We want to offer a robot arm picking station to warehouses that pack online orders. It's an arm working at a table: it takes goods out of a stock tote and puts them into order totes. A driverless carrier belongs to it, which brings the totes and takes them away. Plan for 60 stations a year. The totes are fixed: 650 x 450 x 300 mm, with a 20 mm deep rim round the top and a floor of 560 x 380. Items weigh up to 3 kg. A typical carton is 165 x 160 x 150, and they stand only about 10 mm apart in the stock tote. I'd like three orders packed at the same time, all within the arm's reach.

The carrier lifts 40 kg. Its lanes are 900 mm wide and have 700 mm of headroom, and it has to turn round in them with a tote on board. Everything of the station that stands fixed has to fit a bay of 3.3 x 3.6 m under a 3 m mezzanine. Sites give you 230 V and air at 6 bar; our controls group supplies the control cabinet. People walk past all day, so the arm must stop before anyone can reach it, worked out to ISO 13855, and carriers going in and out mustn't stop it. There's cardboard dust everywhere.

The sites' own technicians look after it. They should be able to change any motor or worn drive part with the arm in place, and lift the whole arm out with a 100 kg hoist. We're a foundry and machine shop with a laser for sheet. The foundry can set twelve chills in a mould and no more, and whatever is too big for the tumbler gets its edges broken by hand.

# The design

**What the totes and lanes fix**

Cartons that stand 10 mm apart leave no room for fingers, so the tool grips from above by suction. At 60 kPa under the room's pressure a 50 mm cup pulls 60,000 x 0.00196 = 118 N and a 40 mm one 75 N. Two large cups and a small one give 311 N against 29 N of weight, which leaves margin for leaks and acceleration. Each cup has a sprung stroke of 20 mm for uneven tops.

A gantry over the table could serve every tote. But its mast would have to rise by a tote's depth plus an item's height, in the cameras' view, and without extra axes it couldn't tilt the tool to a leaning carton. I take a six-axis arm that rises through the table.

The totes come from below. Conveyors would fill the lanes, and a fixed lift under each of the four places would mean four lifts. The carrier gets the lift instead. The stock tote stays on it, up in the table's front opening. Three order totes hang in a row along the left side, each by 18.5 mm of its rim on two powered rests. A carrier lifts the tote off, the rests draw back 50 mm, and the tote goes down through its opening.

**The arm**

The links are 560 and 740 mm, and J2 sits 100 mm out from J1, so the wrist centre reaches 100 + 560 + 741 = 1,401 mm. The cups' lips are 505 mm beyond it.

I estimate 17 kg for the upper arm, 6 for the elbow, 9 for the forearm and 3.7 for wrist and tool. Stretched level with 3 kg, J2 then holds about 280 N m and J3 about 110.

| Axis | Needs | Drive gives, rated |
|---|---|---|
| J2 | 280 N m | 3.2 x 1.25 x 105 x 0.8 = 336; I rate it 334 |
| J3 | 110 N m | motor 179, reducer 137 |
| J4, J5 | 21 N m (3 kg centred 75 mm beyond the lips, plus tool) | 25 |
| J6 | about 1 N m (3 kg, 38 mm off axis) | 11 |

Weight puts no torque on J1. Its 750 N m peak turns an estimated 41 kg m² at 18 rad/s², so it stops from 250°/s in 0.24 s.

J2, J3 and J5 are forks. With a one-sided joint the reducer's bearing would take all the bending. Here a ball bearing on a hollow journal carries the far side, and the cables pass through that journal. The motors sit beside the joints on slotted plates and drive by toothed belts; J6's motor is in line with its reducer.

Base, swing, upper arm, elbow, wrist fork and wrist body are A356 sand castings, cored hollow with walls of about 6 mm and machined at the seats. That suits our foundry at 60 a year and asks for 1.2° of draft and thicker metal where covers and drives seat. The thick places of swing and upper arm will need chills; whether the foundry's twelve are enough isn't shown.

The forearm is a 76.2 x 3.175 mm tube of 6061. At J3's peak of 333 N m its bored ends, less the pin holes, see 333,000 / 10,440 = 32 MPa. The edges of those holes can see three times that, 96 MPa, and 6061's fatigue strength is about 97, so the joint's life must be calculated before release. The spindle that joins it to J4 is only 31 mm thick with a 20 mm bore. I estimate 160 MPa in its front fillet, too much for aluminium under repeated load, so it is tempered 42CrMo4, which bears 340.

The arm stands on its own welded steel pedestal, a 152 mm square column anchored to the floor. The table doesn't take its reactions.

**The carrier**

With the lift down, the tote's floor is at 335 mm and its rim at 635. An order tote hangs with its floor at 656, so the lift must rise more than 321 mm. One scissor stage with 410 mm bars gives 410 x (sin 40° − sin 7°) = 214 mm; to rise 321 mm at these angles it would need bars of 616 mm, which with their round ends are too long for the 620 mm body. Two stages give 427 mm.

A geared motor turns two cranks, whose links push the middle of the lower scissors. Lifting 500 N (40 kg and the platform) takes 213 J over 102° of crank, 120 N m on average. I estimate a peak of about 180, and the drive is rated at 230. The cranks work between their dead centres, so the lift can't overrun.

Two wheel drives of 10 N m push with 2 x 10 / 0.07 = 286 N. One of the two castors is sprung, to keep the drive wheels loaded on uneven floors. Bars, side frames and rails are milled from aluminium plate. The skin is printed PA12. Only the six tote guides are moulded, 360 a year.

**Table, cameras and people**

The table is slotted aluminium profile with laser-cut 4.76 mm panels. Their edges are broken by hand, since they are too big for our tumbler. Cameras hang from a gantry with their lenses at 2,430 mm, about 1.8 m over the totes' floors and within their 2 m range. A polycarbonate pane stands behind the order totes.

The cups can reach 1,906 mm from J1 and the table's front edge is at 1,265, so a light curtain there would stand inside the arm's reach. A fence alone would need gates for the carriers and for whoever serves the table, and wouldn't notice anyone standing inside. Two safety scanners under opposite corners watch a level field 784 mm high, and a lowered carrier passes 149 mm beneath it. With an assumed stopping time of 0.5 s, ISO 13855 gives 1,600 x 0.5 + (1,200 − 0.4 x 784) + 100 = 1,786 mm. Adding the reach and 250 mm of carton makes 3,942; I set the field to 4,000 mm from J1.

**Cables, assembly and service**

Each motor has its own loom inside the arm. Those for J2 to J6 go up through J1's hollow reducer, then as far as they need through the far journals and J4's bore. The vacuum lines follow in a corrugated hose behind the arm, led by two swivelling rings and held by a clamp on the fork. Motors, reducers, bearings, scanners, cameras, slides and battery are bought.

The frame is built first, then posts, pane, gantry and table. The pedestal is anchored, and the carrier is driven in and loaded. The arm is assembled from the base up, wired, and lowered through the table's 320 x 706 mm opening.

**Check against the brief**

- 3 kg items: met by calculation on every axis for holding; the masses are estimates, and the motors' mean load over a picking cycle is still to be calculated.
- Three orders at once: missed, two are packed. To pass the third tote's rim, a carton needs about 1,334 mm of reach even at the nearest corner, and that is the arm's full stretch at that height. Covering the whole tote would take some 410 mm more arm, and J2 would then hold about 360 N m, over its rating. The third place holds the next empty tote. It must move to the free table right of the arm, which ends 1,050 mm from J1. The beams there leave 530 mm between them and must make room, its camera needs a boom, and the carriers' way is still to be found.
- 40 kg on the carrier: met by calculation for the drive, about 180 N m before friction against 230 at the cranks. The strength of the scissors' bars and shafts isn't shown and needs its own sum.
- Lanes: met. The tote's corners sweep 807 mm when it sits off centre, which leaves a carrier in mid-lane 46 mm on each side, and the load is 635 mm high under 700 mm of headroom.
- Bay: met for table, arm and gantry, 2.98 x 3.23 m over sill and scanner plates and 2.55 m high; missed for cabinet, barrier and the reset button's case. On the control cabinet, the reset button would draw the cabinet outside the scanners' field and thus outside the bay, so the button has its own case on a wall, outside the field and in sight of the table. A place for the cabinet must be found under the table's edge, with its door outward, so that the scanners see whoever opens it. The barrier round the carriers' floor misses the bay, which ends at most 1,742 mm in front of J1, within the cups' 1,906. For the buyer to say: may it and the button's case be outside? Upright, the arm would reach 3.0 m, so the controls group must set a limit in the controller that keeps it below the gantry.
- 230 V and 6 bar: the voltage suits the station, the supply is open. Motors of 3.1 kW and 17.3 A at 24 V make 3.5 kW, or 15 A at 230 V before losses. For the buyer to say: what current does a site give? The ejectors' air flow and pressure behind the regulator must be checked, and a charger for the carrier is still to be chosen.
- Stopping before contact: missed. The field rests on a stopping time that must be measured. Someone crawling under the field is seen only on rising, and someone already under the table isn't seen. The carriers' floor must be closed to people by a barrier that stays below the scanners' field, with a light grid in each gate that stops the arm for all but carriers; the distance of both has to be worked out. Anyone who walks past within 4 m of J1 stops the arm, so walkways must keep outside that or run behind a wall.
- Carriers don't stop the arm: met at the scanners while their lifts are down; they lift only under the table. Whether the light grids tell a carrier from someone crawling is to be tested.
- Dust: missed at the vacuum lines and the windows; the seals are to be tested. Side covers, belt hood, elbow cap, swing lid and connector plate have gaskets, and the reducers lip seals. A flat gasket alone would leave 2 to 3 mm open between the hood's front and the base, so a foam strip 4 mm thick is glued to the hood there. Each vacuum line still needs a filter before its ejector, and cameras and scanners a way to keep their windows clear.
- Service in place: missed. J1's belt can be changed only with the harness drawn, and its reducer only with the swing lifted off the base; whether its motor clears the table's edge on the way up is to be tried. The reducers of J2, J3 and J5 come out sideways, but the link beyond must be held, the far journal drawn, at J2 and J5 with its bearing, and the looms moved clear of the output screws. J5's also needs J6's drive out. J4's reducer comes out only with the forearm off. The other belts come off under their covers; J4's needs one connector parted. J1's harness needs connectors below the belt, if the base has room for them. As the brakes sit in the motors, J2 to J5 need locking pins for when a motor or belt is off; their size and seats have to be worked out. For the buyer to say: may J1's and J4's reducers be changed with the arm lifted out?
- 100 kg hoist: about 75 kg estimated, to be weighed. Sling points and the hook's height under the mezzanine are yet to be settled.
- 60 a year: suits the processes. I expect some shrinkage in the thick rims and rings of swing and upper arm, so feeders and chills, at most twelve in a mould, must be laid out for them before the patterns are made, and I have the first castings sectioned.

**Still to be drawn**

The model below lacks these changes.
- Hold up its release: barrier and light grids, locking pins, third order place, place of the cabinet, reset button in its case, J1's connectors, vacuum filters, dust protection for the windows of cameras and scanners.

design.py (build123d, millimetres) builds the pieces and their assembly, and ends with product, the parts list, where each made piece names the folder of its shop programs. Its other words: bodies: what moves as one, the first standing still; joins: how the copies of a body hold; joints: a tree, each at 0 in the pose drawn; stops: copies that meet at the end of a range; loops: pins that close a linkage; couples: gears, screws, belts and cables; springs: their two ends; cables: drawn only; order: each copy with the way it comes from, and how far; show: about six seconds of the product at work; stands: false if it is held, hung or bolted down; mounted: what a wall, door or bench holds; yearly: how many are made in a year; spec: the ratings, loads, sizes and flows of such a product; drives: what moves each axis; tools: tool points with their payload. Part 1 of 6:

FILE: design.py
import math
from collections import defaultdict, namedtuple
from contextlib import contextmanager
from functools import cache

from build123d import *


# ---------------------------------------------------------------- axes and pose
TABLE_Z = 950
FOOT_Z = 655  # seat of the arm on its pedestal
J2_X, J2_Z = 100, 1198
UPPER_ARM = 560
ELBOW_OFFSET = 40
FOREARM = 740
WRIST = 85
YAW, LEAN, DIP, TWIST = -22, 3, 19, 90  # J1 from the front; upper arm from plumb; forearm under level; J6

# ---------------------------------------------------------------- drive units
# A reducer's z runs from its output face to its input end. circle, count, thread: screws of the flange; out_: of the output; in_: of the input.
Reducer = namedtuple("Reducer", "ratio od seat flange body end length circle count thread out_d out_circle out_count out_thread bore shaft in_d in_circle in_thread")
LARGE = Reducer(105, 156, 24, 14, 130, 55, 58, 143, 12, 6, 100, 76, 12, 8, 36, 44, 54, 45, 4)  # cycloidal, size 42
MIDDLE = Reducer(100, 130, 20, 11, 104, 40, 43, 117, 12, 5, 88, 66, 12, 6, 36, 44, 54, 45, 4)  # strain wave, size 32
SMALL = Reducer(50, 84, 14, 7, 66, 26, 29, 75, 8, 3, 56, 40, 6, 4, 21, 26, 34, 27.5, 3)  # strain wave, size 20
TINY = Reducer(50, 74, 14, 7, 58, 31, 31, 66, 8, 3, 50, 42, 8, 3, 8, 16, 16, 0, 0)  # strain wave, size 17, with a motor flange
PILOT = 3  # depth of an output in the link that it carries
FIT, WIDE_FIT = 0.03, 0.1  # a pilot is this much under its bore; over 100 across, this much
SEAT_GRIP, BUSH_GRIP = 0.01, 0.04  # interference of bearing rings, and of wrapped bushes
FLOAT, WAVE_ROOM = 0.02, 1.5  # a far bearing's inner ring slides on its seat, and a wave washer in this room preloads it
SLIP = 0.02  # a dowel's loose hole is this much over size
SLOT_PLAY = 1  # a dowel's slot is this much longer than the dowel is thick
ZERO_NOTCH, J6_NOTCH = (5, 4), (3, 3)  # width and depth of the notches that a gauge key lines up at a joint's zero
# Servo motors on the usual 40, 60 and 80 frames; z = 0 is the flange's face, the body lies below.
Motor = namedtuple("Motor", "frame length flange pilot circle thread shaft shaft_length socket")
MOTOR_1000 = Motor(80, 170, 8, 70, 90, 6, 19, 35, 157)
MOTOR_600 = Motor(60, 162, 7, 50, 70, 5, 14, 30, 145)  # the longest of its frame: 1.91 N m give J3 179 N m through belt and reducer
MOTOR_200 = Motor(60, 105, 7, 50, 70, 5, 14, 25, 92)
MOTOR_100 = Motor(40, 95, 5, 30, 46, 4, 8, 22, 44)
ENCODER_LENGTH = 26
# T5 belts: teeth of the belt, the motor's pulley and the reducer's; width; hub of the motor's pulley; belt's middle over the motor's face.
Belt = namedtuple("Belt", "teeth small large width hub reach")
ARM_BELT = Belt(118, 32, 40, 16, 8, 25)
ROLL_BELT = Belt(59, 25, 30, 10, 6, 19)
BEND_BELT = Belt(122, 25, 30, 10, 6, 19)
BELT_PITCH, BELT_TOOTH, BELT_BACK, BELT_CORD = 5, 1.2, 1, 0.42
PULLEY_PILOT = 1.5
# Motor plates: diameter, length along the belt, thickness, slots along and across the belt, their screw.
Plate = namedtuple("Plate", "d length t along across thread")
LARGE_PLATE = Plate(152, 112, 6.35, 14, 66, 6)
SMALL_PLATE = Plate(94, 64, 4.76, 9, 40, 4)
TENSION = 3  # travel of a motor plate
# Far-side journals: bearing's bore, outside and width; the link's shoulder; pilot, seat and flange in the cheek; screws; cable way.
Journal = namedtuple("Journal", "d od width shoulder pilot seat flange t circle thread bore")
LARGE_JOURNAL = Journal(80, 100, 10, 95, 102, 17, 127, 6, 115, 5, 68)
SMALL_JOURNAL = Journal(40, 52, 7, 49, 54, 11, 74, 4, 65, 3, 32)
JOINT_GAP = 3  # between a barrel and its cheek

# ---------------------------------------------------------------- links
WALL = 6  # of the castings
RIM = 9  # where a cover seats
DRAFT = math.tan(math.radians(1.2))
CAST_STOCK = 2.5
GASKET_T, GASKET = 1, 0.8  # free and squeezed
COVER_WALL, COVER_FOOT, COVER_INSET = 4, 6, 5
J1_Z = 963  # output face of J1
BASE_R, BASE_TOP = 100, 957
BASE_FOOT, BASE_FOOT_T, BASE_HOLES = 230, 18, 190
BASE_DOWEL, BASE_DOWELS = 8, [(102, -62), (-102, 62)]
STOP_R, STOP_PIN, STOP_SUNK, STOP_GROOVE, STOP_LUG = 86.5, (10, 40), 30, (11, 8), 8  # J1's hard stop: a pin in the base runs in a groove under the swing, which ends at +-172
BASE_BACK = 287  # face of the connector plate
PANEL_W, PANEL_H, PANEL_Z, PANEL_T = 116, 150, 772, 4.76  # connector plate
SWING_BOTTOM, SWING_ROOF, SWING_NOSE, SKIRT_R = 960, 1102, 72, 95
SWING_PAD_R = STOP_R + STOP_GROOVE[0] / 2 + WALL  # the swing's thick floor reaches a wall beyond the stop's groove
SWING_HALF, SWING_R, SWING_BACK_R, SWING_SLOPE = 143, 88, 90, 45
SWING_COVER_H, SWING_CREASE, SWING_CREASE_ANGLE = 31, 142, 6
LID_R, LID_OPENING, LID_T = 66, 98, 1.52
BARREL_R, BARREL_HALF = 88, 88
BEAM_HALF, BEAM_FLAT, BEAM_CHAMFER = 70, 46, 24
ARM_BOSS, ARM_BOSS_R = (38, 285), 11  # on both sides, plugged M5 threads for a user's fittings
ARM_BOSS_WALL = 8  # these bosses are cored out from inside
CHEEK_HALF, CHEEK_R, CHEEK_LOW_R, CHEEK_SLANT = 118, 76, 58, 3.5
HUMP_TOP = 418
ELBOW_COVER_H = 24
ELBOW_HALF, ELBOW_R, ELBOW_BACK, ELBOW_FRONT = 77, 68, -62, 134
ELBOW_ROWS = [(-62, 62, -82, 100, 4), (-30, 62, -84, 102.5, 3.8), (0, 62, -85, 104, 3.6), (28, 62, -85, 104, 3.5), (55, 62, -80, 103, 3.3), (95, 60, -44, 100, 2.5), (134, 58, -18, 98, 2)]  # x, half width, bottom, top, fullness
ELBOW_CAP_ROWS = [(-62, 62, -82, 100, 4), (-78, 61, -81, 98, 3.9), (-94, 60, -77, 92, 3.6), (-110, 57, -62, 81, 3.2), (-121, 48, -28, 62, 2.6)]
# The steel spindle takes the forearm's bending moment from the roll bearing back to the reducer's: 160 MPa in its front fillet at J3's peak torque, against 340 for good.
SPINDLE_LENGTH, SPINDLE_D, SPINDLE_BORE, SPINDLE_FILLETS, SLEEVE_D, SLEEVE_SEAT = 160, 31, 20, (1, 3), 19, 16
SPINDLE_END, SPINDLE_END_T, SPINDLE_PILOT, HUB_CIRCLE, HUB_THREAD = 60, 14, 28, 46, 6  # six M6 at 9 kN keep the hub's joint shut up to 490 N m, twice what it gets
ROLL_BEARING = (60, 78, 10)
COLLAR_D, COLLAR_T, COLLAR_X, COLLAR_CIRCLE, COLLAR_PILOT = 116, 10, 147, 98, 70
TUBE_D, TUBE_WALL = 76.2, 3.175
TUBE_SEAT, SPIGOT_LENGTH, BOND = 70.6, 30, 0.06  # the tube's ends are bored, glued on the collars and pinned
TUBE_PIN, TUBE_PINS = (5, 8), 4
FORK_BACK, FORK_HALF, FORK_R, FORK_BACK_R, FORK_THROAT = -335, 64, 52, 58, -90
FORK_BOSSES, FORK_BOSS_Z, FORK_BOSS_R = (-188, -216), 68, 7  # on top, plugged M5 threads for a user's fittings
FORK_PAD, FORK_PAD_HALF = (-331, -299, -50, -20), 54  # x and z of the pad under each cover's rear end
WRIST_COVER_H = 22
WRIST_HALF, WRIST_R, NOSE_R, NOSE_X, TAIL_R, TAIL_X = 42, 44, 41.5, 70, 33, -66
FLANGE_D, FLANGE_T = 80, 10
ISO_CIRCLE, ISO_RECESS, ISO_DOWEL = 31.5, 20, 5  # ISO 9409-1-31.5-4-M5
RING_HEIGHT, RING_BORE, RING_D, RING_WIDTH, RING_POST, RING_GRIP = 52, 26, 46, 22, 28, 19.6
RING_FOOT, WIDE_RING = (40, 8), 18  # the flange of each ring's post; the ring on the elbow is this much wider
CLAMP_BORE, CLAMP_RIB, CLAMP_GAP, CLAMP_SEAT, CLAMP_POINTS = 21, 19.6, 1, 6, [(0, -16), (0, 16)]  # the ring on the fork is split, and its ribs grip the conduit's corrugations
SWING_GLAND = (-137, 1018)
ARM_RING, ELBOW_RING, FORK_RING = (-85, 265), (-40, 108), (-148, 61)  # x and z of the seats of the hose rings

# ---------------------------------------------------------------- suction tool
ADAPTER_D, ADAPTER_T = 50, 16
STEM_D, STEM_END = 25.4, 270
STEM_FLATS, STEM_FLATS_L, STEM_DOWEL, STEM_DOWELS = 22, 24, 4, [(-8.5, 0), (8.5, 0)]  # the flats clear the flange's screws; two dowels clock each end
MANIFOLD_T, CUP_CIRCLE, LOBE_R = 25.4, 76, 12
ROD_D, ROD_SLIDE_D, ROD_BORE, ROD_LENGTH, CUP_STROKE = 11.112, 9, 4.2, 112, 20
ROD_PIN, ROD_KEYWAY = (3, 8), (3.1, 1.2)  # a pin in the holder runs in a keyway, so that a cup turns with J6
G18, G18_PITCH, G18_LENGTH = 9.73, 0.907, 8  # G1/8 thread of the cups
SPRING_D, SPRING_WIRE = 13.4, 0.9

# ---------------------------------------------------------------- station
TABLE_T, TABLE_LEFT, TABLE_RIGHT, TABLE_FRONT, TABLE_BACK = 4.76, -1480, 1050, -1265, 1750
TABLE_SEAMS = (-542, 358)
CELL, SLOT_DEPTH = 40, 12.2  # slot 8 profiles on a 40 grid
BEAM_X = (-1380, -460, 460, 1030)
LEG_Y, FOOT_H = (-470, 1630), 25
POST_X, POST_Y, POST_H = -1440, (-460, 1480), 2460
WINDOW_X, WINDOW_Z, WINDOW_T = POST_X - CELL / 2, (1230, 2360), 6  # x and z of the rails
# The polycarbonate pane is the guard behind the order totes. It is screwed all round to the backs of posts and rails, in wide holes that let it expand
PANE_EDGE, PANE_HOLE, PANE_SCREWS, PANE_WASHER = 25, 11, (7, 3), (8.4, 25, 3)  # screws along a rail and along a post
UPRIGHT_Y = 730  # the upright between sill and window
POST_COVER, POST_COVER_Z, POST_COVER_SCREWS = 78, (10, 1180), (330, 880)  # on the front of the near post
TIE_PLATE, TIE_PLATE_Z = (80, 70), 1318
SILL_X, SILL_Y, SILL_H, SILL_T, SILL_WINDOWS = -1398, (-370, 1730), 180, 3.04, (100, 715, 1330)
SILL_SEAM, SILL_SCREW = 1595, (-350, 993)
STOCK_AT, STOCK_OPENING, STOCK_GAP = (-45, -942), (730, 560), 35  # the gap round the rising tote leaves room for the carrier's parking and the tote's float
# The arm packs the two nearer totes with its tool plumb. The furthest place is beyond that reach: there the next empty tote waits for a carrier.
ORDER_AT, ORDER_OPENING, ORDER_RIM_Z = [(-920, 58 + 600 * k) for k in range(3)], (700, 500), 936
# An order tote hangs by its rim on two rests. A carrier parks within 10 and raises it between two sloping locators, which centre it across; the rests close on its neck
# and centre it along, while it floats on the carrier's guides. To fetch it, a carrier lifts it off the rests, they draw back, and it goes down through the opening
SLIDE, SLIDE_TABLE, SLIDE_STROKE, SLIDE_EARS = (90, 90, 21), (76, 60, 8), 50, 55
SLIDE_SCREWS = [(x, y) for x in (-28, 4) for y in (-20, 20)]  # their heads stand clear of the rim
SLIDE_MOTOR, SLIDE_RUNNER = (62, 44, 28), 30
REST, REST_GRIP = (76, 220), 18.5  # it reaches this far under the rim, and stops 1.5 short of the neck
LOCATOR_L, LOCATOR_T, LOCATOR_R, LOCATOR_PLAY, LOCATOR_SLOPE, LOCATOR_DROP = 440, 3.04, 3, 2, 20, 75  # its slope catches a rim that is 27 off centre
LOCATOR_BACK, LOCATOR_POINTS = 278, [(-160, 264), (160, 264)]  # from the tote's middle
CROSS_RAIL_Y = (358, 958)
# A 3D camera looks down on each tote from a gantry on the posts
CAMERA, CAMERA_POINTS, STOCK_RAIL_LENGTH = (60, 240, 70), [(0, -132), (0, 132)], 680
# Two safety scanners hang under the table's front right and rear left corners. Between them they watch a level field right round the table, out to 4 m from J1,
# and stop the arm before anyone can reach it. The field lies 784 over the floor, so a carrier with its lift down takes a tote under it
GUARD_AT, GUARD_AIM = (170, -40), -45  # a scanner's axis and heading, from where the slots of rail and beam cross; x runs outward along the rail
GUARD_BODY, GUARD_HEAD, GUARD_EAR, GUARD_POINTS = (100, 100, 80), (96, 70), 6, [(x, y) for x in (-25, 25) for y in (-64, 64)]  # its beam leaves at the middle of its head
GUARD_PILOT, GUARD_PILOT_H, GUARD_PILOT_PLAY = 30, 3, 0.4  # a boss on its base centres it in its plate
GUARD_PLATE_T, GUARD_PLATE_R, GUARD_TAIL_R, GUARD_SCREWS = 6.35, 88, 18, [(-110, 0), (0, 0)]
STOP_CASE, STOP_CASE_POINTS, STOP_CASE_Y, STOP_CASE_X = (40, 100, 40), [(0, -58), (0, 58)], -1120, -1150  # an emergency stop on the table's right edge and one on its rear edge
SAFETY_BOX_Z, SAFETY_INPUTS, SAFETY_OUTPUT, SAFETY_TRUNK = 600, (35, 19, -19, -35), 35, -28  # the station's safety controller on a rear leg, and its sockets
SOCKET_D, TRUNK_D, SOCKET_L = 12, 23, 12  # keyed M12 and M23 sockets
ARM_AT, ARM_OPENING = (0, -97), (320, 706)
HATCH_AT, HATCH_OPENING = (20, 1070), (790, 960)
LINER_T, LINER_MARGIN = 4.76, 23
LEDGE_STRIP, LID_GAP, FINGER_HOLE = (38, 740), 1, 22  # hatch and arm plates lie flush on strips under the table and lift out
SHEET_T = 1.52
EDGE_BREAK = 0.3  # by hand, on the cut edges of sheets and profiles too large to tumble
HANGER_Y, HANGER_LENGTH = -800, 425
BOX_W, BOX_H, BOX_D, BOX_TOP, BOX_TILT = 250, 430, 70, 690, 7
BOX_SLOT, BOX_SLOT_DROP = (190, 12), 22
PEDESTAL_T, PEDESTAL_TOP_T, COLUMN, COLUMN_WALL, PEDESTAL_FOOT = 15.875, 15, 152.4, 6.35, 460  # the top is faced after welding
TOTE_L, TOTE_W, TOTE_H, TOTE_RIM, TOTE_FLOOR = 650, 450, 300, 20, (560, 380)
CARTON, TALL_CARTON, TALL_CARTON_AT = (165, 160, 148), (330, 200, 250), (50, -35)
CARTONS_AT, STACKED = [(x, y) for x in (-178, -4, 170) for y in (-86, 86)], (0, 1, 3)

# ---------------------------------------------------------------- carrier
BODY_L, BODY_W, BODY_CORNER, BODY_END_R = 620, 430, 60, 400
CHASSIS_Z, CHASSIS_T = 22, 6.35
SHOULDER_Z, DECK_TOP, SHELL_WALL = 125, 168, 3
BUMPER_X, BUMPER_KNEE, BUMPER_TOP_X = 220, 56, 245  # the bumpers' seam runs up to this height, then leans toward the end
SHELL_SEAM = 148  # the skin is split here and down its middles to fit the printer
WELL_BACK, WELL_FRONT, WELL_HALF = -247, 205, 164
WHEEL_D, WHEEL_W, WHEEL_Y = 140, 35, 178
# A wheel drive's planetary stage is its pilot, and reaches through the side frame into the wheel, which sits on its output flange, ISO 9409-1-31.5-4-M5.
# Inboard stands only the short 80 frame motor with its brake and encoder
WHEEL_MOTOR, WHEEL_ENCODER, WHEEL_WEB = Motor(80, 111, 13, 60, 90, 6, 40, 54, 70), (52, 20), 12
CASTOR_X, CASTOR_H = 242, 70
SIDE_Y, SIDE_T, SIDE_X, SIDE_TOP = 150, 9.53, (-243, 201), 156
BAR, BAR_H, BAR_T, INNER_Y, OUTER_Y = 410, 25, 12.7, 118, 132.2
BAR_BELLY = 32  # the inner bars are this deep round their middle shaft
PIVOT = (-225, 135)
OPEN, FOLDED, RAISED = 30, 7, 40  # angle of the scissor bars
SHAFT_D, PIN_D, SEAT_D, PRESS, CROSS_PRESS, PLAY = 15.875, 12, 14, 0.04, 0.02, 0.04
ROLLER = (12, 24, 6)
CRANK_AT, CRANK_R, ROD_L, CRANK_Y, CRANK_T, LINK_T = (-95, 95), 40, 136, 76, 22.225, 15.875  # a crank and a link on each side, next to the bars
CRANK_PIN_D, CRANK_PIN_L, CRANK_PIN_SUNK = 16, 20, 3.5  # ISO 7379
PLATFORM_L, PLATFORM_W, PLATFORM_R, PLATFORM_T, RAIL_H = 630, 460, 130, 4.76, 20
GUIDE_L, GUIDE_SEAT, GUIDE_H = 230, 75, 100  # six drafted guides make up the rim
GUIDE_FLOAT, GUIDE_FLARE = 10, 10  # the tote can slide this far each way, and the flared lips catch one that hangs this much further off
BUTTON_ANGLE, BUTTON_ASIDE, BUTTON_Z, BUTTON_DEPTH = 20.5, 20, 80, 28
RECESS_AT, RECESS, RECESS_DEPTH = (148, 78), (115, 35), 1  # in the side shells
WELL_NOTCH = (255, 55)  # in the front deck: how far forward, and half its width
WHEEL_NOTCH = (60, 188)  # in the shells' tops over each wheel: half its length, and how far out
# Each scanner looks out at 132 high through a slot right round its end, over 190 degrees. Between their fields the flanks have safety edges, which lead the platform
# and the tote's side: in a turn on the spot, whatever those would sweep is seen or touched first. To dock or to turn, the carrier creeps at 0.1 m/s and stops within the edges' travel.
SCANNER_X, SCANNER, SCANNER_HEAD, SCANNER_SLOT, SCANNER_WINDOW = 270, (56, 56, 36), (52, 34), 139, (105, 147)  # the slot's top; half the width and the top of its higher middle
EDGE, EDGE_Z, EDGE_LEAD, FLANK_EDGE = (35, 25), 42, 16, (78, 214)  # safety edges, 30 proud of the platform's ends and 20 of its sides: section, height, angle of their leads, and the ends of those on the flanks

# ---------------------------------------------------------------- standard sizes
PITCH = {3: 0.5, 4: 0.7, 5: 0.8, 6: 1, 8: 1.25, 10: 1.5, 12: 1.75, 20: 1.5}  # M20 is the fine thread of glands
TAP_DRILL = {3: 2.5, 4: 3.3, 5: 4.2, 6: 5, 8: 6.8, 10: 8.5, 12: 10.2, 20: 18.5}
CLEARANCE = {3: 3.4, 4: 4.5, 5: 5.5, 6: 6.6, 8: 9, 10: 11, 12: 14}
HEAD = {3: 5.5, 4: 7, 5: 8.5, 6: 10, 8: 13, 10: 16, 12: 18}  # ISO 4762
KEY = {3: 2.5, 4: 3, 5: 4, 6: 5, 8: 6, 10: 8, 12: 10}
SMALL_KEY = {3: 2, 4: 2.5, 5: 3, 6: 4, 8: 5}  # button and countersunk heads
SHAFT_KEY = {8: (3, 1.2), 14: (5, 2), 19: (6, 2.5)}  # DIN 6885: width, height over the shaft
WASHER_T = 1.6  # ISO 7089 M8
DRILL_POINT = math.tan(math.radians(20))  # of a 140 degree drill
UP = (Align.CENTER, Align.CENTER, Align.MIN)
DOWN = (Align.CENTER, Align.CENTER, Align.MAX)


# ================================================================ features and sketches
def frame(origin, z, x):
    return Location(Plane(origin, x_dir=x, z_dir=z))


def lift(z):
    return Pos(0, 0, z)


FLIP = Rot(180, 0, 0)


def polar(r, angle):
    return r * math.cos(math.radians(angle)), r * math.sin(math.radians(angle))


def bolt_circle(d, count, start=None):
    start = 180 / count if start is None else start
    return [polar(d / 2, start + k * 360 / count) for k in range(count)]


def corners(x, y):
    return [(x, y), (-x, y), (-x, -y), (x, -y)]


def from_below(points):
    """The same points on a face that is turned over."""
    return [(x, -y) for x, y in points]


# Holes go down from z = 0 of their face. kind: clear, tap, ream or spot (flat bottom); through: the depth is the wall's; sink: countersink.
Holes = namedtuple("Holes", "face points d depth kind through sink", defaults=("clear", True, 0))
Bore = namedtuple("Bore", "face d depth lead through", defaults=(0.5, False))


def clear(face, points, thread, wall):
    return Holes(face, points, CLEARANCE[thread], wall)


def tapped(face, points, thread, engaged):
    return Holes(face, points, thread, engaged + 2 * PITCH[thread], "tap", False)


def tapped_through(face, points, thread, wall):
    return Holes(face, points, thread, wall, "tap")


def counterbored(face, points, thread, sunk, wall):
    return [Holes(face, points, HEAD[thread] + 1, sunk, "spot", False), clear(face * lift(-sunk), points, thread, wall - sunk)]


def countersunk(face, points, thread, wall):
    return Holes(face, points, CLEARANCE[thread], wall, sink=round(2.24 * thread + 0.1, 1))


def drilled_depth(holes):
    """How deep the drill's full diameter goes."""
    if holes.through:
        return holes.depth + 0.5
    return holes.depth + {"tap": 2 * PITCH.get(holes.d, 0), "ream": 1}.get(holes.kind, 0)


def turned(profile):
    """A solid of revolution about Z through (r, z) or (r, z, chamfer)."""
    with BuildPart() as solid:
        with BuildSketch(Plane.XZ):
            Polygon(*chamfered(profile), align=None)
        revolve(axis=Axis.Z)
    return solid.part


def chamfered(profile):
    points = []
    for k, (r, z, *size) in enumerate(profile):
        if not size:
            points.append((r, z))
            continue
        for other in (profile[k - 1], profile[(k + 1) % len(profile)]):
            share = size[0] / math.dist((r, z), other[:2])
            points.append((r + (other[0] - r) * share, z + (other[1] - z) * share))
    return points


def cutter(feature):
    """The room that one hole or bore takes."""
    r = feature.d / 2
    if isinstance(feature, Bore):
        bottom = -feature.depth - 0.5 * feature.through
        mouth = [(r, -feature.lead), (r + feature.lead, 0)] if feature.lead else [(r, 0)]
        return turned([(0, bottom), (r, bottom), *mouth, (0, 0)])
    bottom = -drilled_depth(feature)
    if feature.through or feature.kind == "spot":
        wall = [(0, bottom), (r, bottom)]
    elif feature.kind == "clear":
        wall = [(0, bottom - r * DRILL_POINT), (r, bottom)]
    else:
        pilot = TAP_DRILL[feature.d] / 2 if feature.kind == "tap" else r - 0.1
        wall = [(0, bottom - pilot * DRILL_POINT), (pilot, bottom), (pilot, -feature.depth), (r, -feature.depth)]
    mouth = [(r, r - feature.sink / 2), (feature.sink / 2 + 0.8, 0.8), (0, 0.8)] if feature.sink else [(r, 0), (0, 0)]
    return turned([*wall, *mouth])


def machine(features):
    """Cuts holes and bores from the part that is being built."""
    for feature in features:
        tool = cutter(feature)
        with Locations(*[feature.face * Pos(*point) for point in getattr(feature, "points", [(0, 0)])]):
            add(tool, mode=Mode.SUBTRACT)


def outline(circles, grow=0):
    """The face inside a band that runs anticlockwise round circles (x, y, r); r is negative in a hollow."""
    circles = [(x, y, r + grow) for x, y, r in circles]
    pairs = list(zip(circles, circles[1:] + circles[:1]))
    normals = [math.atan2(b[1] - a[1], b[0] - a[0]) - math.acos((a[2] - b[2]) / math.dist(a[:2], b[:2])) for a, b in pairs]

    def at(circle, angle):
        return circle[0] + circle[2] * math.cos(angle), circle[1] + circle[2] * math.sin(angle)

    edges = []
    for k, (a, b) in enumerate(pairs):
        sweep = (normals[k] - normals[k - 1]) % math.tau - (math.tau if a[2] < 0 else 0)
        edges.append(Edge.make_three_point_arc(at(a, normals[k - 1]), at(a, normals[k - 1] + sweep / 2), at(a, normals[k])))
        edges.append(Edge.make_line(at(a, normals[k]), at(b, normals[k])))
    return Face(Wire(edges))


def grown(circles, by):
    return [(x, y, r + by) for x, y, r in circles]


def zero_notch(face, r, angle, notch=ZERO_NOTCH):
    """The outline of a notch that runs from this radius outward."""
    with BuildSketch(Plane(face)) as slot:
        with Locations(Rot(0, 0, angle) * Pos(r + 9, 0)):
            SlotOverall(18, notch[0])
    return slot.sketch.face()


def dowel_slot(face, at, d):
    """The outline of a radial slot, whose dowel sets the angle and doesn't fight the pilot or the other dowel."""
    with BuildSketch(Plane(face)) as slot:
        with Locations(Pos(*at) * Rot(0, 0, math.degrees(math.atan2(at[1], at[0])))):
            SlotOverall(d + SLOT_PLAY, d + 2 * SLIP)
    return slot.sketch.face()


def rounded_box(x0, x1, y0, y1, r):
    return [(x1 - r, y0 + r, r), (x1 - r, y1 - r, r), (x0 + r, y1 - r, r), (x0 + r, y0 + r, r)]


def stack(levels, plane=Plane.XY):
    """A ruled loft through outlines (height, circles)."""
    with BuildPart() as solid:
        loft([plane.offset(height) * outline(circles) for height, circles in levels], ruled=True)
    return solid.part


def across(levels):
    """The same through side views (y, circles in x and z)."""
    return stack([(-y, circles) for y, circles in levels], Plane.XZ)


def mirrored(levels):
    """Side views from the middle outward, and their mirror images."""
    return [(-y, circles) for y, circles in levels[::-1] if y] + levels


def drafted(circles, half, stock=0):
    """A side view, true at both ends and drafted from the middle."""
    return across(mirrored([(0, grown(circles, half * DRAFT)), (half + stock, grown(circles, -stock * DRAFT))]))


def prism(circles, y0, y1):
    with BuildPart() as solid:
        extrude(Plane.XZ.offset(-y0) * outline(circles), amount=y1 - y0, dir=(0, 1, 0))
    return solid.part


def disc(x, z, r, y0, y1):
    return Solid.make_cylinder(r, y1 - y0, Plane((x, y0, z), z_dir=(0, 1, 0)))


def barrel(r, half, stock=0):
    """A joint's barrel about Y, drafted from the middle."""
    end = r - stock * DRAFT
    return Rot(90, 0, 0) * turned([(0, -half - stock), (end, -half - stock), (r + half * DRAFT, 0), (end, half + stock), (0, half + stock)])


def along_x(profile, z=0):
    return Pos(0, 0, z) * Rot(0, 90, 0) * turned(profile)


def flowing(rows):
    """A smooth loft along X through sections (x, half width, bottom, top, fullness): 2 is an ellipse, 4 nearly square."""
    sections = []
    for x, half, bottom, top, full in rows:
        middle, height, sides = (top + bottom) / 2, (top - bottom) / 2, []
        for side in (1, -1):
            points = []
            for k in range(17):
                c, s = polar(1, k * 180 / 16)
                reach = (abs(c) ** full + abs(s) ** full) ** (-1 / full)
                points.append(Vector(x, side * half * s * reach, middle + side * c * reach * (height - 1.5 * DRAFT * half * s * reach)))
            ways = [Vector(0, side * way, -side * 1.5 * DRAFT) for way in (1, -1)]
            sides.append(Edge.make_spline(points, ways, parameters=list(range(17))))
        sections.append(Wire(sides))
    return Solid.make_loft(sections)


def thinner(rows, wall):
    return [(x, half - wall, bottom + wall, top - wall, full) for x, half, bottom, top, full in rows]


# ================================================================ drive layout
def pilot_radius(d):
    return (d - (WIDE_FIT if d > 100 else FIT)) / 2


def wave_outside(d, od):
    """A wave washer and its shoulder bear on a bearing's inner ring only."""
    return d + 0.4 * (od - d)


def pitch_radius(teeth):
    return teeth * BELT_PITCH / math.tau


def centres(belt):
    """Distance of the pulleys' axes."""
    free = BELT_PITCH * (belt.teeth - (belt.small + belt.large) / 2)
    return (free + math.sqrt(free**2 - 8 * (pitch_radius(belt.large) - pitch_radius(belt.small)) ** 2)) / 4


def belt_height(reducer, belt):
    return reducer.length - PULLEY_PILOT + (belt.width + 1) / 2


def motor_seat(reducer, belt):
    return Pos(centres(belt), 0, belt_height(reducer, belt) - belt.reach)


def plate_points(plate):
    return corners(plate.along, plate.across)


def flange_points(reducer):
    return bolt_circle(reducer.circle, reducer.count)


def output_points(reducer):
    return bolt_circle(reducer.out_circle, reducer.out_count)


def journal_points(journal):
    return bolt_circle(journal.circle, 6)


def zero_hole(face, journal, depth, through=True):
    """At a joint's zero a gauge pin goes through journal and cheek into the barrel"""
    return Holes(face, [(journal.circle / 2, 0)], journal.thread, depth, "ream", through)


def motor_points(motor):
    return bolt_circle(motor.circle, 2 if motor is MOTOR_100 else 4, 45)


FLANGE_SCREW = {LARGE: 25, MIDDLE: 20, SMALL: 12, TINY: 12}  # lengths
OUTPUT_SCREW = {LARGE: 25, MIDDLE: 20, SMALL: 14, TINY: 10}
OUTPUT_GRIP = {LARGE: 13, MIDDLE: 11, SMALL: 8, TINY: 5.5}
PLATE_SCREW = {LARGE_PLATE: 16, SMALL_PLATE: 12}
JOURNAL_SCREW = {LARGE_JOURNAL: 16, SMALL_JOURNAL: 8}
COVER_SCREW = 14


def side_frame(x, y, z, angle, side=1):
    """On a side face: z points out of that side, x at the angle from forward to up."""
    c, s = polar(1, angle)
    return frame((x, side * y, z), (0, side, 0), (c, 0, s))


SWING_ANGLE, CHEEK_ANGLE = 180 + SWING_SLOPE, 270 - CHEEK_SLANT
J2_MOTOR = tuple(a + b for a, b in zip((J2_X, J2_Z), polar(centres(ARM_BELT), SWING_ANGLE)))
J3_MOTOR = tuple(a + b for a, b in zip((0, UPPER_ARM), polar(centres(ARM_BELT), CHEEK_ANGLE)))
J5_MOTOR = (-centres(BEND_BELT), 0)
# Each drive's frame, in the link that holds its motor: on the output face, z to the input, x to the motor.
J1_DRIVE = frame((0, 0, J1_Z), (0, 0, -1), (0, 1, 0))
J2_DRIVE = side_frame(J2_X, BARREL_HALF - PILOT, J2_Z, SWING_ANGLE)
J3_DRIVE = side_frame(0, ELBOW_HALF - PILOT, UPPER_ARM, CHEEK_ANGLE)
J4_DRIVE = frame((ELBOW_BACK + SMALL.seat, 0, ELBOW_OFFSET), (-1, 0, 0), (0, 0, -1))
J5_DRIVE = side_frame(0, WRIST_HALF - PILOT, 0, 180)
J6_DRIVE = frame((WRIST - FLANGE_T, 0, 0), (-1, 0, 0), (0, -1, 0))
J2_FAR = side_frame(J2_X, BARREL_HALF, J2_Z, SWING_ANGLE, -1)
J3_FAR = side_frame(0, ELBOW_HALF, UPPER_ARM, CHEEK_ANGLE, -1)
J5_FAR = side_frame(0, WRIST_HALF, 0, 180, -1)

# Side covers: length between the round ends, their radii at the rim and on the face, height, places of the screws along the sides.
Cover = namedtuple("Cover", "length rim face height screws")
SWING_COVER = Cover(centres(ARM_BELT), (SWING_R, SWING_BACK_R), (70, 78), SWING_COVER_H, (0.15, 0.55, 0.95))
ELBOW_COVER = Cover(centres(ARM_BELT), (CHEEK_R, CHEEK_LOW_R), (64, 46), ELBOW_COVER_H, (0.05, 0.5, 0.95))
WRIST_COVER = Cover(centres(BEND_BELT), (FORK_R, FORK_BACK_R), (41, 48), WRIST_COVER_H, (0.35, 0.7))
SWING_RIMS = [side_frame(J2_X, SWING_HALF, J2_Z, SWING_ANGLE, side) for side in (1, -1)]
CHEEK_RIMS = [side_frame(0, CHEEK_HALF, UPPER_ARM, CHEEK_ANGLE, side) for side in (1, -1)]
FORK_RIMS = [side_frame(0, FORK_HALF, 0, 180, side) for side in (1, -1)]


def cover_circles(cover, radii=None):
    a, b = radii or cover.rim
    return [(0, 0, a), (cover.length, 0, b)]


def cover_points(cover):
    a, b = (r - COVER_INSET for r in cover.rim)
    lean = math.asin((a - b) / cover.length)
    sides = [(share * cover.length + (r := a + share * (b - a)) * math.sin(lean), side * r * math.cos(lean)) for share in cover.screws for side in (1, -1)]
    return [(-a, 0), *sides, (cover.length + b, 0)]


def cheek_cuts(rims, cover, drive, reducer, belt, plate, far, journal, rim_z):
    """What both cheeks of a fork get: seats of reducer, motor plate and journal, and the covers' threads. rim_z: the rim in the drive's frame."""
    seat, ledge = drive * lift(reducer.seat), motor_seat(reducer, belt)
    cheek, far_rim = reducer.seat - PILOT - JOINT_GAP, rim_z - PILOT
    return [
        Bore(drive * lift(rim_z), reducer.od + 1, rim_z - reducer.seat, 0),
        Bore(seat, reducer.body, cheek, through=True),
        tapped(seat, flange_points(reducer), reducer.thread, FLANGE_SCREW[reducer] - reducer.flange) if reducer is LARGE else tapped_through(seat, flange_points(reducer), reducer.thread, cheek),
        Bore(drive * Pos(centres(belt), 0, rim_z), plate.d + TENSION, rim_z - ledge.position.Z, 0),
        tapped_through(drive * ledge, plate_points(plate), plate.thread, LEDGE),
        Bore(far * lift(far_rim), journal.flange + 2, far_rim - journal.seat, 0),
        Bore(far * lift(journal.seat), journal.pilot, journal.seat - JOINT_GAP, through=True),
        tapped_through(far * lift(journal.seat), journal_points(journal), journal.thread, journal.seat - JOINT_GAP),
        zero_hole(far * lift(journal.seat), journal, journal.seat - JOINT_GAP),
        *[tapped(rim, cover_points(cover), 4, COVER_SCREW - COVER_FOOT - GASKET) for rim in rims],
    ]


def barrel_cuts(drive, reducer, far, journal, spot, spot_depth, zero_angle):
    """What a barrel gets: the output's pilot and screw seats on one side, the bearing's seat and the zero hole on the other."""
    inside = drive * lift(-OUTPUT_GRIP[reducer]) * FLIP
    points = [(x, -y) for x, y in output_points(reducer)]
    return [
        Bore(drive * lift(PILOT), reducer.out_d, PILOT),
        clear(drive, output_points(reducer), reducer.out_thread, OUTPUT_GRIP[reducer]),
        Bore(far, journal.od - SEAT_GRIP, journal.width),
        Bore(far * lift(-journal.width), journal.shoulder, spot_depth[0], 0, True),
        Holes(inside * lift(spot_depth[1]), points, spot, spot_depth[1], "spot", False),
        zero_hole(far * Rot(0, 0, zero_angle), journal, 6, False),
    ]


LEDGE = 11  # thickness under a motor plate


# ================================================================ base
J1_MOTOR_SEAT = J1_DRIVE * motor_seat(LARGE, ARM_BELT) * lift(2 * ARM_BELT.reach) * FLIP  # this motor hangs under its belt
DECK_Z = J1_MOTOR_SEAT.position.Z
BOX_PLAN = [(0, 60, 64), (44, 185, 40), (64, BASE_BACK - 19, 20), (-64, BASE_BACK - 19, 20), (-44, 185, 40)]
DECK_PLAN = [(62, 144, 12), *grown(BOX_PLAN[1:], -1), (-62, 144, 12)]
HOOD_POINTS, HOOD_SCREW = [(-75, 245), (75, 245), (-62, 146), (62, 146)], 12  # all lie under the table's opening
PANEL_FACE = frame((0, BASE_BACK, PANEL_Z), (0, 1, 0), (-1, 0, 0))
PANEL_SEAT = PANEL_FACE * lift(-GASKET)  # the base's face, under the gasket
PANEL_POINTS = corners(PANEL_W / 2 - 6, PANEL_H / 2 - 6)
PANEL_OPENING = rounded_box(12 - PANEL_W / 2, PANEL_W / 2 - 12, 12 - PANEL_H / 2, PANEL_H / 2 - 12, 9)
PANEL_WALL = 8
FOOT_TOP = FOOT_Z + BASE_FOOT_T
STOP_AT = (0, STOP_R)
BASE_NOTCH = zero_notch(lift(BASE_TOP), SKIRT_R - 7, -90)
BASE_SLOT, BASE_DOWEL_DEPTH = dowel_slot(lift(FOOT_Z) * FLIP, from_below(BASE_DOWELS)[1], BASE_DOWEL), 11


def base_mass(stock=0):
    foot = rounded_box(-BASE_FOOT / 2, BASE_FOOT / 2, -BASE_FOOT / 2, BASE_FOOT / 2, 18)
    bottom = FOOT_Z - stock
    with BuildPart() as mass:
        add(stack([(bottom, grown(foot, (FOOT_TOP - bottom) * DRAFT)), (FOOT_TOP, foot)]))
        add(turned([(0, bottom), (BASE_R + (BASE_TOP - bottom) * DRAFT, bottom), (BASE_R - stock * DRAFT, BASE_TOP + stock), (0, BASE_TOP + stock)]))
        add(stack([(bottom, grown(BOX_PLAN, (DECK_Z - bottom) * DRAFT)), (DECK_Z - 2, BOX_PLAN)]))
        add(stack([(DECK_Z - 3, DECK_PLAN), (DECK_Z + stock, grown(DECK_PLAN, -(3 + stock) * DRAFT))]))
    return mass.part


def base_room():
    seat = J1_Z - LARGE.seat - LARGE.flange
    with BuildPart() as room:
        add(turned([(0, FOOT_Z - 4), (BASE_R - 3, FOOT_Z - 4), (BASE_R - WALL, seat - 38), (LARGE.body / 2 + 8, seat - 17), (0, seat - 17)]))
        add(stack([(FOOT_Z - 4, grown(BOX_PLAN, -4)), (DECK_Z - LEDGE, grown(BOX_PLAN, -9))]))
        split(bisect_by=Plane(PANEL_SEAT).offset(-PANEL_WALL), keep=Keep.BOTTOM)
        extrude(Plane.XY.offset(DECK_Z - LEDGE - 1) * outline(rounded_box(-45, 45, centres(ARM_BELT) - 46, centres(ARM_BELT) + 46, 8)), amount=LEDGE + 6)  # for the motor
        extrude(Plane.XY.offset(DECK_Z + 12) * outline(rounded_box(-38, 38, 40, BASE_R + 12, 5)), amount=25)  # for the belt
    return room.part


def base_cuts():
    seat = J1_Z - LARGE.seat - LARGE.flange
    return [
        Bore(lift(BASE_TOP), LARGE.od + 1, BASE_TOP - seat),
        Bore(lift(seat), LARGE.body, 17, through=True),
        tapped(lift(seat) * Rot(0, 0, 90), flange_points(LARGE), LARGE.thread, FLANGE_SCREW[LARGE] - LARGE.flange),
        tapped_through(Pos(0, centres(ARM_BELT), DECK_Z) * Rot(0, 0, 90), plate_points(LARGE_PLATE), LARGE_PLATE.thread, LEDGE),
        tapped(lift(DECK_Z), HOOD_POINTS, 4, HOOD_SCREW - COVER_FOOT),
        Holes(lift(BASE_TOP), [STOP_AT], STOP_PIN[0], STOP_SUNK, "ream", False),
        Holes(lift(FOOT_TOP), corners(BASE_HOLES / 2, BASE_HOLES / 2), 30, 1, "spot", False),
        clear(lift(FOOT_Z) * FLIP, corners(BASE_HOLES / 2, BASE_HOLES / 2), 12, BASE_FOOT_T),
        Holes(lift(FOOT_Z) * FLIP, from_below(BASE_DOWELS)[:1], BASE_DOWEL + SLIP, BASE_DOWEL_DEPTH, "ream", False),
        tapped_through(PANEL_SEAT, PANEL_POINTS, 4, PANEL_WALL),
    ]


def make_base():
    with BuildPart() as base:
        add(base_mass())
        add(base_room(), mode=Mode.SUBTRACT)
        split(bisect_by=Plane(PANEL_SEAT), keep=Keep.BOTTOM)
        extrude(Plane(PANEL_SEAT) * outline(PANEL_OPENING), amount=-PANEL_WALL - 0.5, mode=Mode.SUBTRACT)
        extrude(BASE_NOTCH, amount=-ZERO_NOTCH[1], mode=Mode.SUBTRACT)
        extrude(BASE_SLOT, amount=-BASE_DOWEL_DEPTH, mode=Mode.SUBTRACT)
        machine(base_cuts())
    return base.part


# The hood's z = 0 is the machined deck.
HOOD_PLAN, HOOD_TOP, HOOD_WALL = [(0, 112, 44), (42, 175, 40), (62, BASE_BACK - 22, 20), (-62, BASE_BACK - 22, 20), (-42, 175, 40)], 44, 3
HOOD_BOSS_R, HOOD_FRONT_R = 6, BASE_R + 4
DECK_EDGE, DECK_STEP = DECK_PLAN[0][1] - DECK_PLAN[0][2], 2  # in front of this edge the base is left as cast, and lies this much lower


def hood_skin(bottom):
    with BuildPart() as skin:
        extrude(Plane.XY.offset(bottom) * outline(HOOD_PLAN), amount=HOOD_TOP - bottom)
        fillet(skin.edges().group_by(Axis.Z)[-1], 6)
        extrude(Plane.XY.offset(bottom) * outline(HOOD_PLAN, -HOOD_WALL), amount=HOOD_TOP - HOOD_WALL - bottom, mode=Mode.SUBTRACT)
    return skin.part


def make_belt_hood():
    with BuildPart() as hood:
        add(hood_skin(GASKET))
        with Locations(*[(x, y, GASKET) for x, y in HOOD_POINTS]):
            Cylinder(HOOD_BOSS_R, HOOD_TOP - HOOD_WALL - GASKET, align=UP)
        Cylinder(HOOD_FRONT_R, HOOD_TOP, align=UP, mode=Mode.SUBTRACT)
        machine(counterbored(lift(HOOD_TOP), HOOD_POINTS, 4, HOOD_TOP - COVER_FOOT, HOOD_TOP))
    return hood.part


def make_belt_hood_gasket():
    with BuildPart() as seal:
        with BuildSketch():
            add(outline(HOOD_PLAN))
            add(outline(HOOD_PLAN, -HOOD_WALL), mode=Mode.SUBTRACT)
            with Locations(*HOOD_POINTS):
                Circle(HOOD_BOSS_R)
            with Locations((0, DECK_EDGE)):
                Rectangle(200, 100, align=(Align.CENTER, Align.MAX), mode=Mode.SUBTRACT)
            with Locations(*HOOD_POINTS):
                Circle(2.1, mode=Mode.SUBTRACT)
        extrude(amount=GASKET_T)
    return seal.part


def hood_strip():
    """Foam as the hood presses it: under its walls in front of the deck, and round the edge that faces the base."""
    low, high = -DECK_STEP - 1, HOOD_TOP + 1
    base = [(BASE_R + (BASE_TOP - DECK_Z - z) * DRAFT, z) for z in (low, high)]
    with BuildPart() as strip:
        add(hood_skin(-DECK_STEP))
        add(turned([base[0], (200, low), (200, GASKET), (HOOD_FRONT_R, GASKET), (HOOD_FRONT_R, high), base[1]]), mode=Mode.INTERSECT)
        add(block(-90, 90, 0, DECK_EDGE, low, high), mode=Mode.INTERSECT)
    return strip.part


CONNECTORS, PANEL_GLAND = [(-31, -26), (31, -26)], (0, -26)
CONNECTOR_SCREWS = [(0, -28), (0, 28)]
EARTH_INSIDE, EARTH_OUTSIDE = (0, -53), (0, 3)
BOARD_W, BOARD_H, BOARD_AT = 84, 46, (0, 37)
BOARD_POINTS = corners(BOARD_W / 2 - 4.5, BOARD_H / 2 - 4.5)
BRAKE_SUPPLY, BRAKE_RETURNS, BRAKE_PLUGS = (-24, -14), (14, -15), [(10.5 * k - 27.5, 15) for k in range(6)]


def connector_plate_holes():
    top = lift(PANEL_T)
    return [
        clear(top, PANEL_POINTS, 4, PANEL_T),
        *[tapped_through(top * Pos(*at), CONNECTOR_SCREWS, 4, PANEL_T) for at in CONNECTORS],
        tapped_through(top * Pos(*BOARD_AT), BOARD_POINTS, 3, PANEL_T),
        tapped_through(top, [EARTH_INSIDE, EARTH_OUTSIDE], 5, PANEL_T),
        tapped_through(top, [PANEL_GLAND], 20, PANEL_T),
    ]


def make_connector_plate():
    with BuildPart() as plate:
        with BuildSketch():
            RectangleRounded(PANEL_W, PANEL_H, 5)
            with Locations(*CONNECTORS):
                RectangleRounded(23, 43, 2, mode=Mode.SUBTRACT)
        extrude(amount=PANEL_T)
        machine(connector_plate_holes())
    return plate.part


def make_connector_plate_gasket():
    with BuildPart() as seal:
        with BuildSketch():
            RectangleRounded(PANEL_W, PANEL_H, 5)
            add(outline(PANEL_OPENING), mode=Mode.SUBTRACT)
            with Locations(*PANEL_POINTS):
                Circle(2.1, mode=Mode.SUBTRACT)
        extrude(amount=GASKET_T)
    return seal.part


def circuit_board(width, height, points):
    with BuildPart() as board:
        with BuildSketch():
            RectangleRounded(width, height, 2)
            with Locations(*points):
                Circle(1.6, mode=Mode.SUBTRACT)
        extrude(amount=1.6)
    return board.part


def make_brake_board():
    return circuit_board(BOARD_W, BOARD_H, BOARD_POINTS)


# ================================================================ swing
SWING_SIDE = [(J2_X, J2_Z, SWING_R), (*J2_MOTOR, SWING_BACK_R)]
SWING_GAP = [(SWING_NOSE - 20, SWING_ROOF - 20, -20), (SWING_NOSE + 12, 1056, 12), (230, 1010, 12), (230, 1310, 12), (-170, 1310, 12), (-170, SWING_ROOF + 12, 12)]
LID_POINTS = bolt_circle(2 * LID_R - 16, 4)
J1_SLEEVE_D = 34
GLAND_SEAT = frame((SWING_GLAND[0], 0, SWING_GLAND[1]), (-1, 0, 0), (0, 0, 1))


SWING_UNDERSIDE = lift(SWING_BOTTOM) * FLIP
SWING_NOTCH = zero_notch(SWING_UNDERSIDE, SKIRT_R - 7, 0)


def stop_groove():
    with BuildSketch(Plane(SWING_UNDERSIDE)) as groove:
        with BuildLine(mode=Mode.PRIVATE) as middle:
            CenterArc((0, 0), STOP_R, STOP_LUG, 360 - 2 * STOP_LUG)
        SlotArc(middle.edge(), STOP_GROOVE[0])
    return groove.sketch.face()


def ring_boss(seat, depth, stock=0, top=RING_POST / 2 + 1):
    return seat * turned([(0, -depth), (top + 3, -depth), (top, 0), *[(top - 1, stock * 0.8)] * bool(stock), (0, stock)])


def swing_mass(stock=0):
    with BuildPart() as mass:
        add(drafted(SWING_SIDE, SWING_HALF, stock))
        add(turned([(0, SWING_BOTTOM), (SKIRT_R, SWING_BOTTOM), (SKIRT_R, 1075), (SKIRT_R - 30, 1098), (0, 1098)]))
        add(ring_boss(GLAND_SEAT, 24, stock))
    return mass.part


def swing_gap(grow=0):
    half = BARREL_HALF + JOINT_GAP + grow
    return prism(grown(SWING_GAP, grow), -half, half)

def swing_room():
    ledge, cheek = J2_DRIVE.position.Y + motor_seat(LARGE, ARM_BELT).position.Z, BARREL_HALF + JOINT_GAP
    floor = J1_Z + OUTPUT_GRIP[LARGE] + 1.5
    with BuildPart() as room:
        add(across(mirrored([(0, grown(SWING_SIDE, -4.5)), (SWING_HALF - 26, grown(SWING_SIDE, -WALL)), (SWING_HALF - 16, grown(SWING_SIDE, -RIM)), (SWING_HALF + 4, grown(SWING_SIDE, -RIM))])))
        add(turned([(0, floor), (SKIRT_R - 14, floor), (SKIRT_R - 7, floor + 7), (SKIRT_R - 7, 1060), (0, 1060)]))
        add(swing_gap(WALL), mode=Mode.SUBTRACT)
        with Locations((0, 0, floor)):
            Cylinder(SWING_PAD_R, 30, align=DOWN, mode=Mode.SUBTRACT)
        add(disc(J2_X, J2_Z, SWING_R + 4, cheek, ledge + CAST_STOCK), mode=Mode.SUBTRACT)  # holds the reducer
        add(disc(*J2_MOTOR, SWING_BACK_R + 2, ledge - LEDGE, ledge + CAST_STOCK), mode=Mode.SUBTRACT)  # holds the motor plate
        add(disc(*J2_MOTOR, 57, cheek + WALL + 1, ledge + 5))
        add(disc(J2_X, J2_Z, SWING_R + 4, -BARREL_HALF - LARGE_JOURNAL.seat - CAST_STOCK, -cheek), mode=Mode.SUBTRACT)  # holds the journal
        with Locations((0, 0, SWING_ROOF - WALL - 2)):
            Cylinder(LID_OPENING / 2, WALL + 4, align=UP)
    return room.part


def swing_cuts():
    return [
        *cheek_cuts(SWING_RIMS, SWING_COVER, J2_DRIVE, LARGE, ARM_BELT, LARGE_PLATE, J2_FAR, LARGE_JOURNAL, SWING_HALF - J2_DRIVE.position.Y),
        Bore(J1_DRIVE * lift(PILOT), LARGE.out_d, PILOT),
        Bore(J1_DRIVE, J1_SLEEVE_D, OUTPUT_GRIP[LARGE] + 1.5, through=True),
        clear(J1_DRIVE, output_points(LARGE), LARGE.out_thread, OUTPUT_GRIP[LARGE]),
        Holes(lift(J1_Z + OUTPUT_GRIP[LARGE] + 1.5), output_points(LARGE), 18, 1.5, "spot", False),
        tapped_through(lift(SWING_ROOF), LID_POINTS, 4, WALL),
        tapped_through(GLAND_SEAT, [(0, 0)], 20, 22),
    ]


def make_swing():
    with BuildPart() as swing:
        add(swing_mass())
        add(swing_gap(), mode=Mode.SUBTRACT)
        add(swing_room(), mode=Mode.SUBTRACT)
        extrude(stop_groove(), amount=-STOP_GROOVE[1], mode=Mode.SUBTRACT)
        extrude(SWING_NOTCH, amount=-ZERO_NOTCH[1], mode=Mode.SUBTRACT)
        machine(swing_cuts())
    return swing.part


def make_swing_lid():
    with BuildPart() as lid:
        Cylinder(LID_R, LID_T, align=UP)
        machine([clear(lift(LID_T), LID_POINTS, 4, LID_T)])
    return lid.part


def make_swing_lid_gasket():
    with BuildPart() as seal:
        with BuildSketch():
            Circle(LID_R)
            Circle(LID_OPENING / 2, mode=Mode.SUBTRACT)
            with Locations(*LID_POINTS):
                Circle(2.1, mode=Mode.SUBTRACT)
        extrude(amount=GASKET_T)
    return seal.part


# The sleeves are pressed in next to their collars, and keep the cables off the turning inputs.
J1_SLEEVE = [(15, -92, 0.5), (16.7, -92, 0.3), (16.7, -13), (J1_SLEEVE_D / 2 + 0.04, -12), (J1_SLEEVE_D / 2 + 0.04, 0), (21, 0), (21, 3, 0.5), (15, 3, 1)]
J4_SLEEVE = [(7.5, -44, 0.5), (SLEEVE_D / 2, -44, 0.3), (SLEEVE_D / 2, -0.8), (11, -0.8), (11, 0), (SLEEVE_D / 2 + 0.04, 0), (SLEEVE_D / 2 + 0.04, 12, 0.5), (7.5, 12, 0.5)]


def make_base_sleeve():
    return turned(J1_SLEEVE)


def make_roll_sleeve():
    return turned(J4_SLEEVE)


# ================================================================ side covers
def cover_slope(drop=0):
    """The swing's cover falls away behind its crease."""
    return Plane(Pos(SWING_CREASE, 0, SWING_COVER_H - drop) * Rot(0, SWING_CREASE_ANGLE, 0))


def cover_mass(cover, stock=0):
    rim, face = cover_circles(cover), cover_circles(cover, cover.face)
    with BuildPart() as mass:
        add(stack([(-stock, grown(rim, stock * 2 * DRAFT)), (COVER_FOOT, grown(rim, -COVER_FOOT * 2 * DRAFT)), (cover.height, face)]))
        if cover is SWING_COVER:
            split(bisect_by=cover_slope(), keep=Keep.BOTTOM)
        fillet([edge for edge in mass.edges() if edge.bounding_box().min.Z > COVER_FOOT + 1], 3)
    return mass.part


def cover_room(cover):
    rim, face = cover_circles(cover), cover_circles(cover, cover.face)
    with BuildPart() as room:
        add(stack([(-4, grown(rim, 0.4 - RIM)), (COVER_FOOT + 2, grown(rim, -RIM)), (cover.height - COVER_WALL, grown(face, -COVER_WALL + 1))]))
        if cover is SWING_COVER:
            split(bisect_by=cover_slope(COVER_WALL), keep=Keep.BOTTOM)
        fillet([edge for edge in room.edges() if edge.bounding_box().min.Z > COVER_FOOT + 3], 3)
        with Locations(*[(x, y, -5) for x, y in cover_points(cover)]):
            Cone(7.5, 8.5, cover.height + 5, align=UP, mode=Mode.SUBTRACT)
    return room.part


def cover_cuts(cover):
    return [Holes(lift(cover.height), cover_points(cover), 8.5, cover.height - COVER_FOOT, "spot", False), clear(FLIP, cover_points(cover), 4, COVER_FOOT)]


def side_cover(cover):
    with BuildPart() as shell:
        add(cover_mass(cover))
        add(cover_room(cover), mode=Mode.SUBTRACT)
        machine(cover_cuts(cover))
    return shell.part


def gasket(cover):
    with BuildPart() as seal:
        with BuildSketch():
            add(outline(cover_circles(cover)))
            add(outline(cover_circles(cover), -RIM - 0.5), mode=Mode.SUBTRACT)
            with Locations(*cover_points(cover)):
                Circle(2.1, mode=Mode.SUBTRACT)
        extrude(amount=GASKET_T)
    return seal.part


def make_swing_cover():
    return side_cover(SWING_COVER)


def make_elbow_cover():
    return side_cover(ELBOW_COVER)


def make_wrist_cover():
    return side_cover(WRIST_COVER)


def make_swing_gasket():
    return gasket(SWING_COVER)


def make_elbow_gasket():
    return gasket(ELBOW_COVER)


def make_wrist_gasket():
    return gasket(WRIST_COVER)


# ================================================================ upper arm
BEAM_SIDE = [(0, 0, 84), (78, 138, -40), (18, 356, 40), (-40, 356, 40)]
CHEEK_SIDE = [(0, UPPER_ARM, CHEEK_R), (*J3_MOTOR, CHEEK_LOW_R)]
CHEEK_ROOT = [(0, UPPER_ARM, CHEEK_R + 2), (*J3_MOTOR, CHEEK_LOW_R + 10)]
CHEEK_GAP = [(12, HUMP_TOP - 24, -24), (110, 352, 12), (110, 665, 12), (-115, 665, 12), (-115, 372, 12), (-36, HUMP_TOP - 24, -24)]
CHEEK_IN = ELBOW_HALF + JOINT_GAP
J2_OUT, J2_OUT_FAR = (side_frame(0, y, 0, 0, side) for y, side in ((BARREL_HALF - PILOT, 1), (BARREL_HALF, -1)))
ARM_RING_SEAT = frame((ARM_RING[0], 0, ARM_RING[1]), (-1, 0, 0), (0, 0, 1))
ARM_BOSS_SEATS = [side_frame(ARM_BOSS[0], BEAM_HALF, ARM_BOSS[1], 0, side) for side in (1, -1)]


def upper_arm_mass(stock=0):
    with BuildPart() as mass:
        add(across(mirrored([(0, grown(BEAM_SIDE, BEAM_FLAT * DRAFT)), (BEAM_FLAT, BEAM_SIDE), (BEAM_HALF, grown(BEAM_SIDE, -BEAM_CHAMFER))])))
        fillet([edge for edge in mass.edges() if edge.bounding_box().size.Y < 0.1 and abs(edge.center().Y) > 1], 10)
        add(barrel(BARREL_R - 2, BARREL_HALF, stock))
        taper = 1 + stock / (CHEEK_HALF - CHEEK_IN)
        rim = [(x, z, root + (r - root) * taper) for (x, z, r), (_, _, root) in zip(CHEEK_SIDE, CHEEK_ROOT)]
        add(across(mirrored([(0, grown(CHEEK_ROOT, CHEEK_IN * DRAFT)), (CHEEK_IN, CHEEK_ROOT), (CHEEK_HALF + stock, rim)])))
        add(ring_boss(ARM_RING_SEAT, 14, stock))
        for seat in ARM_BOSS_SEATS:
            add(seat * Solid.make_cone(ARM_BOSS_R + 1, ARM_BOSS_R, BEAM_CHAMFER + 4, Plane.XY.offset(-BEAM_CHAMFER - 4)))
    return mass.part


def upper_arm_gap(grow=0):
    return prism(grown(CHEEK_GAP, grow), -CHEEK_IN - grow, CHEEK_IN + grow)
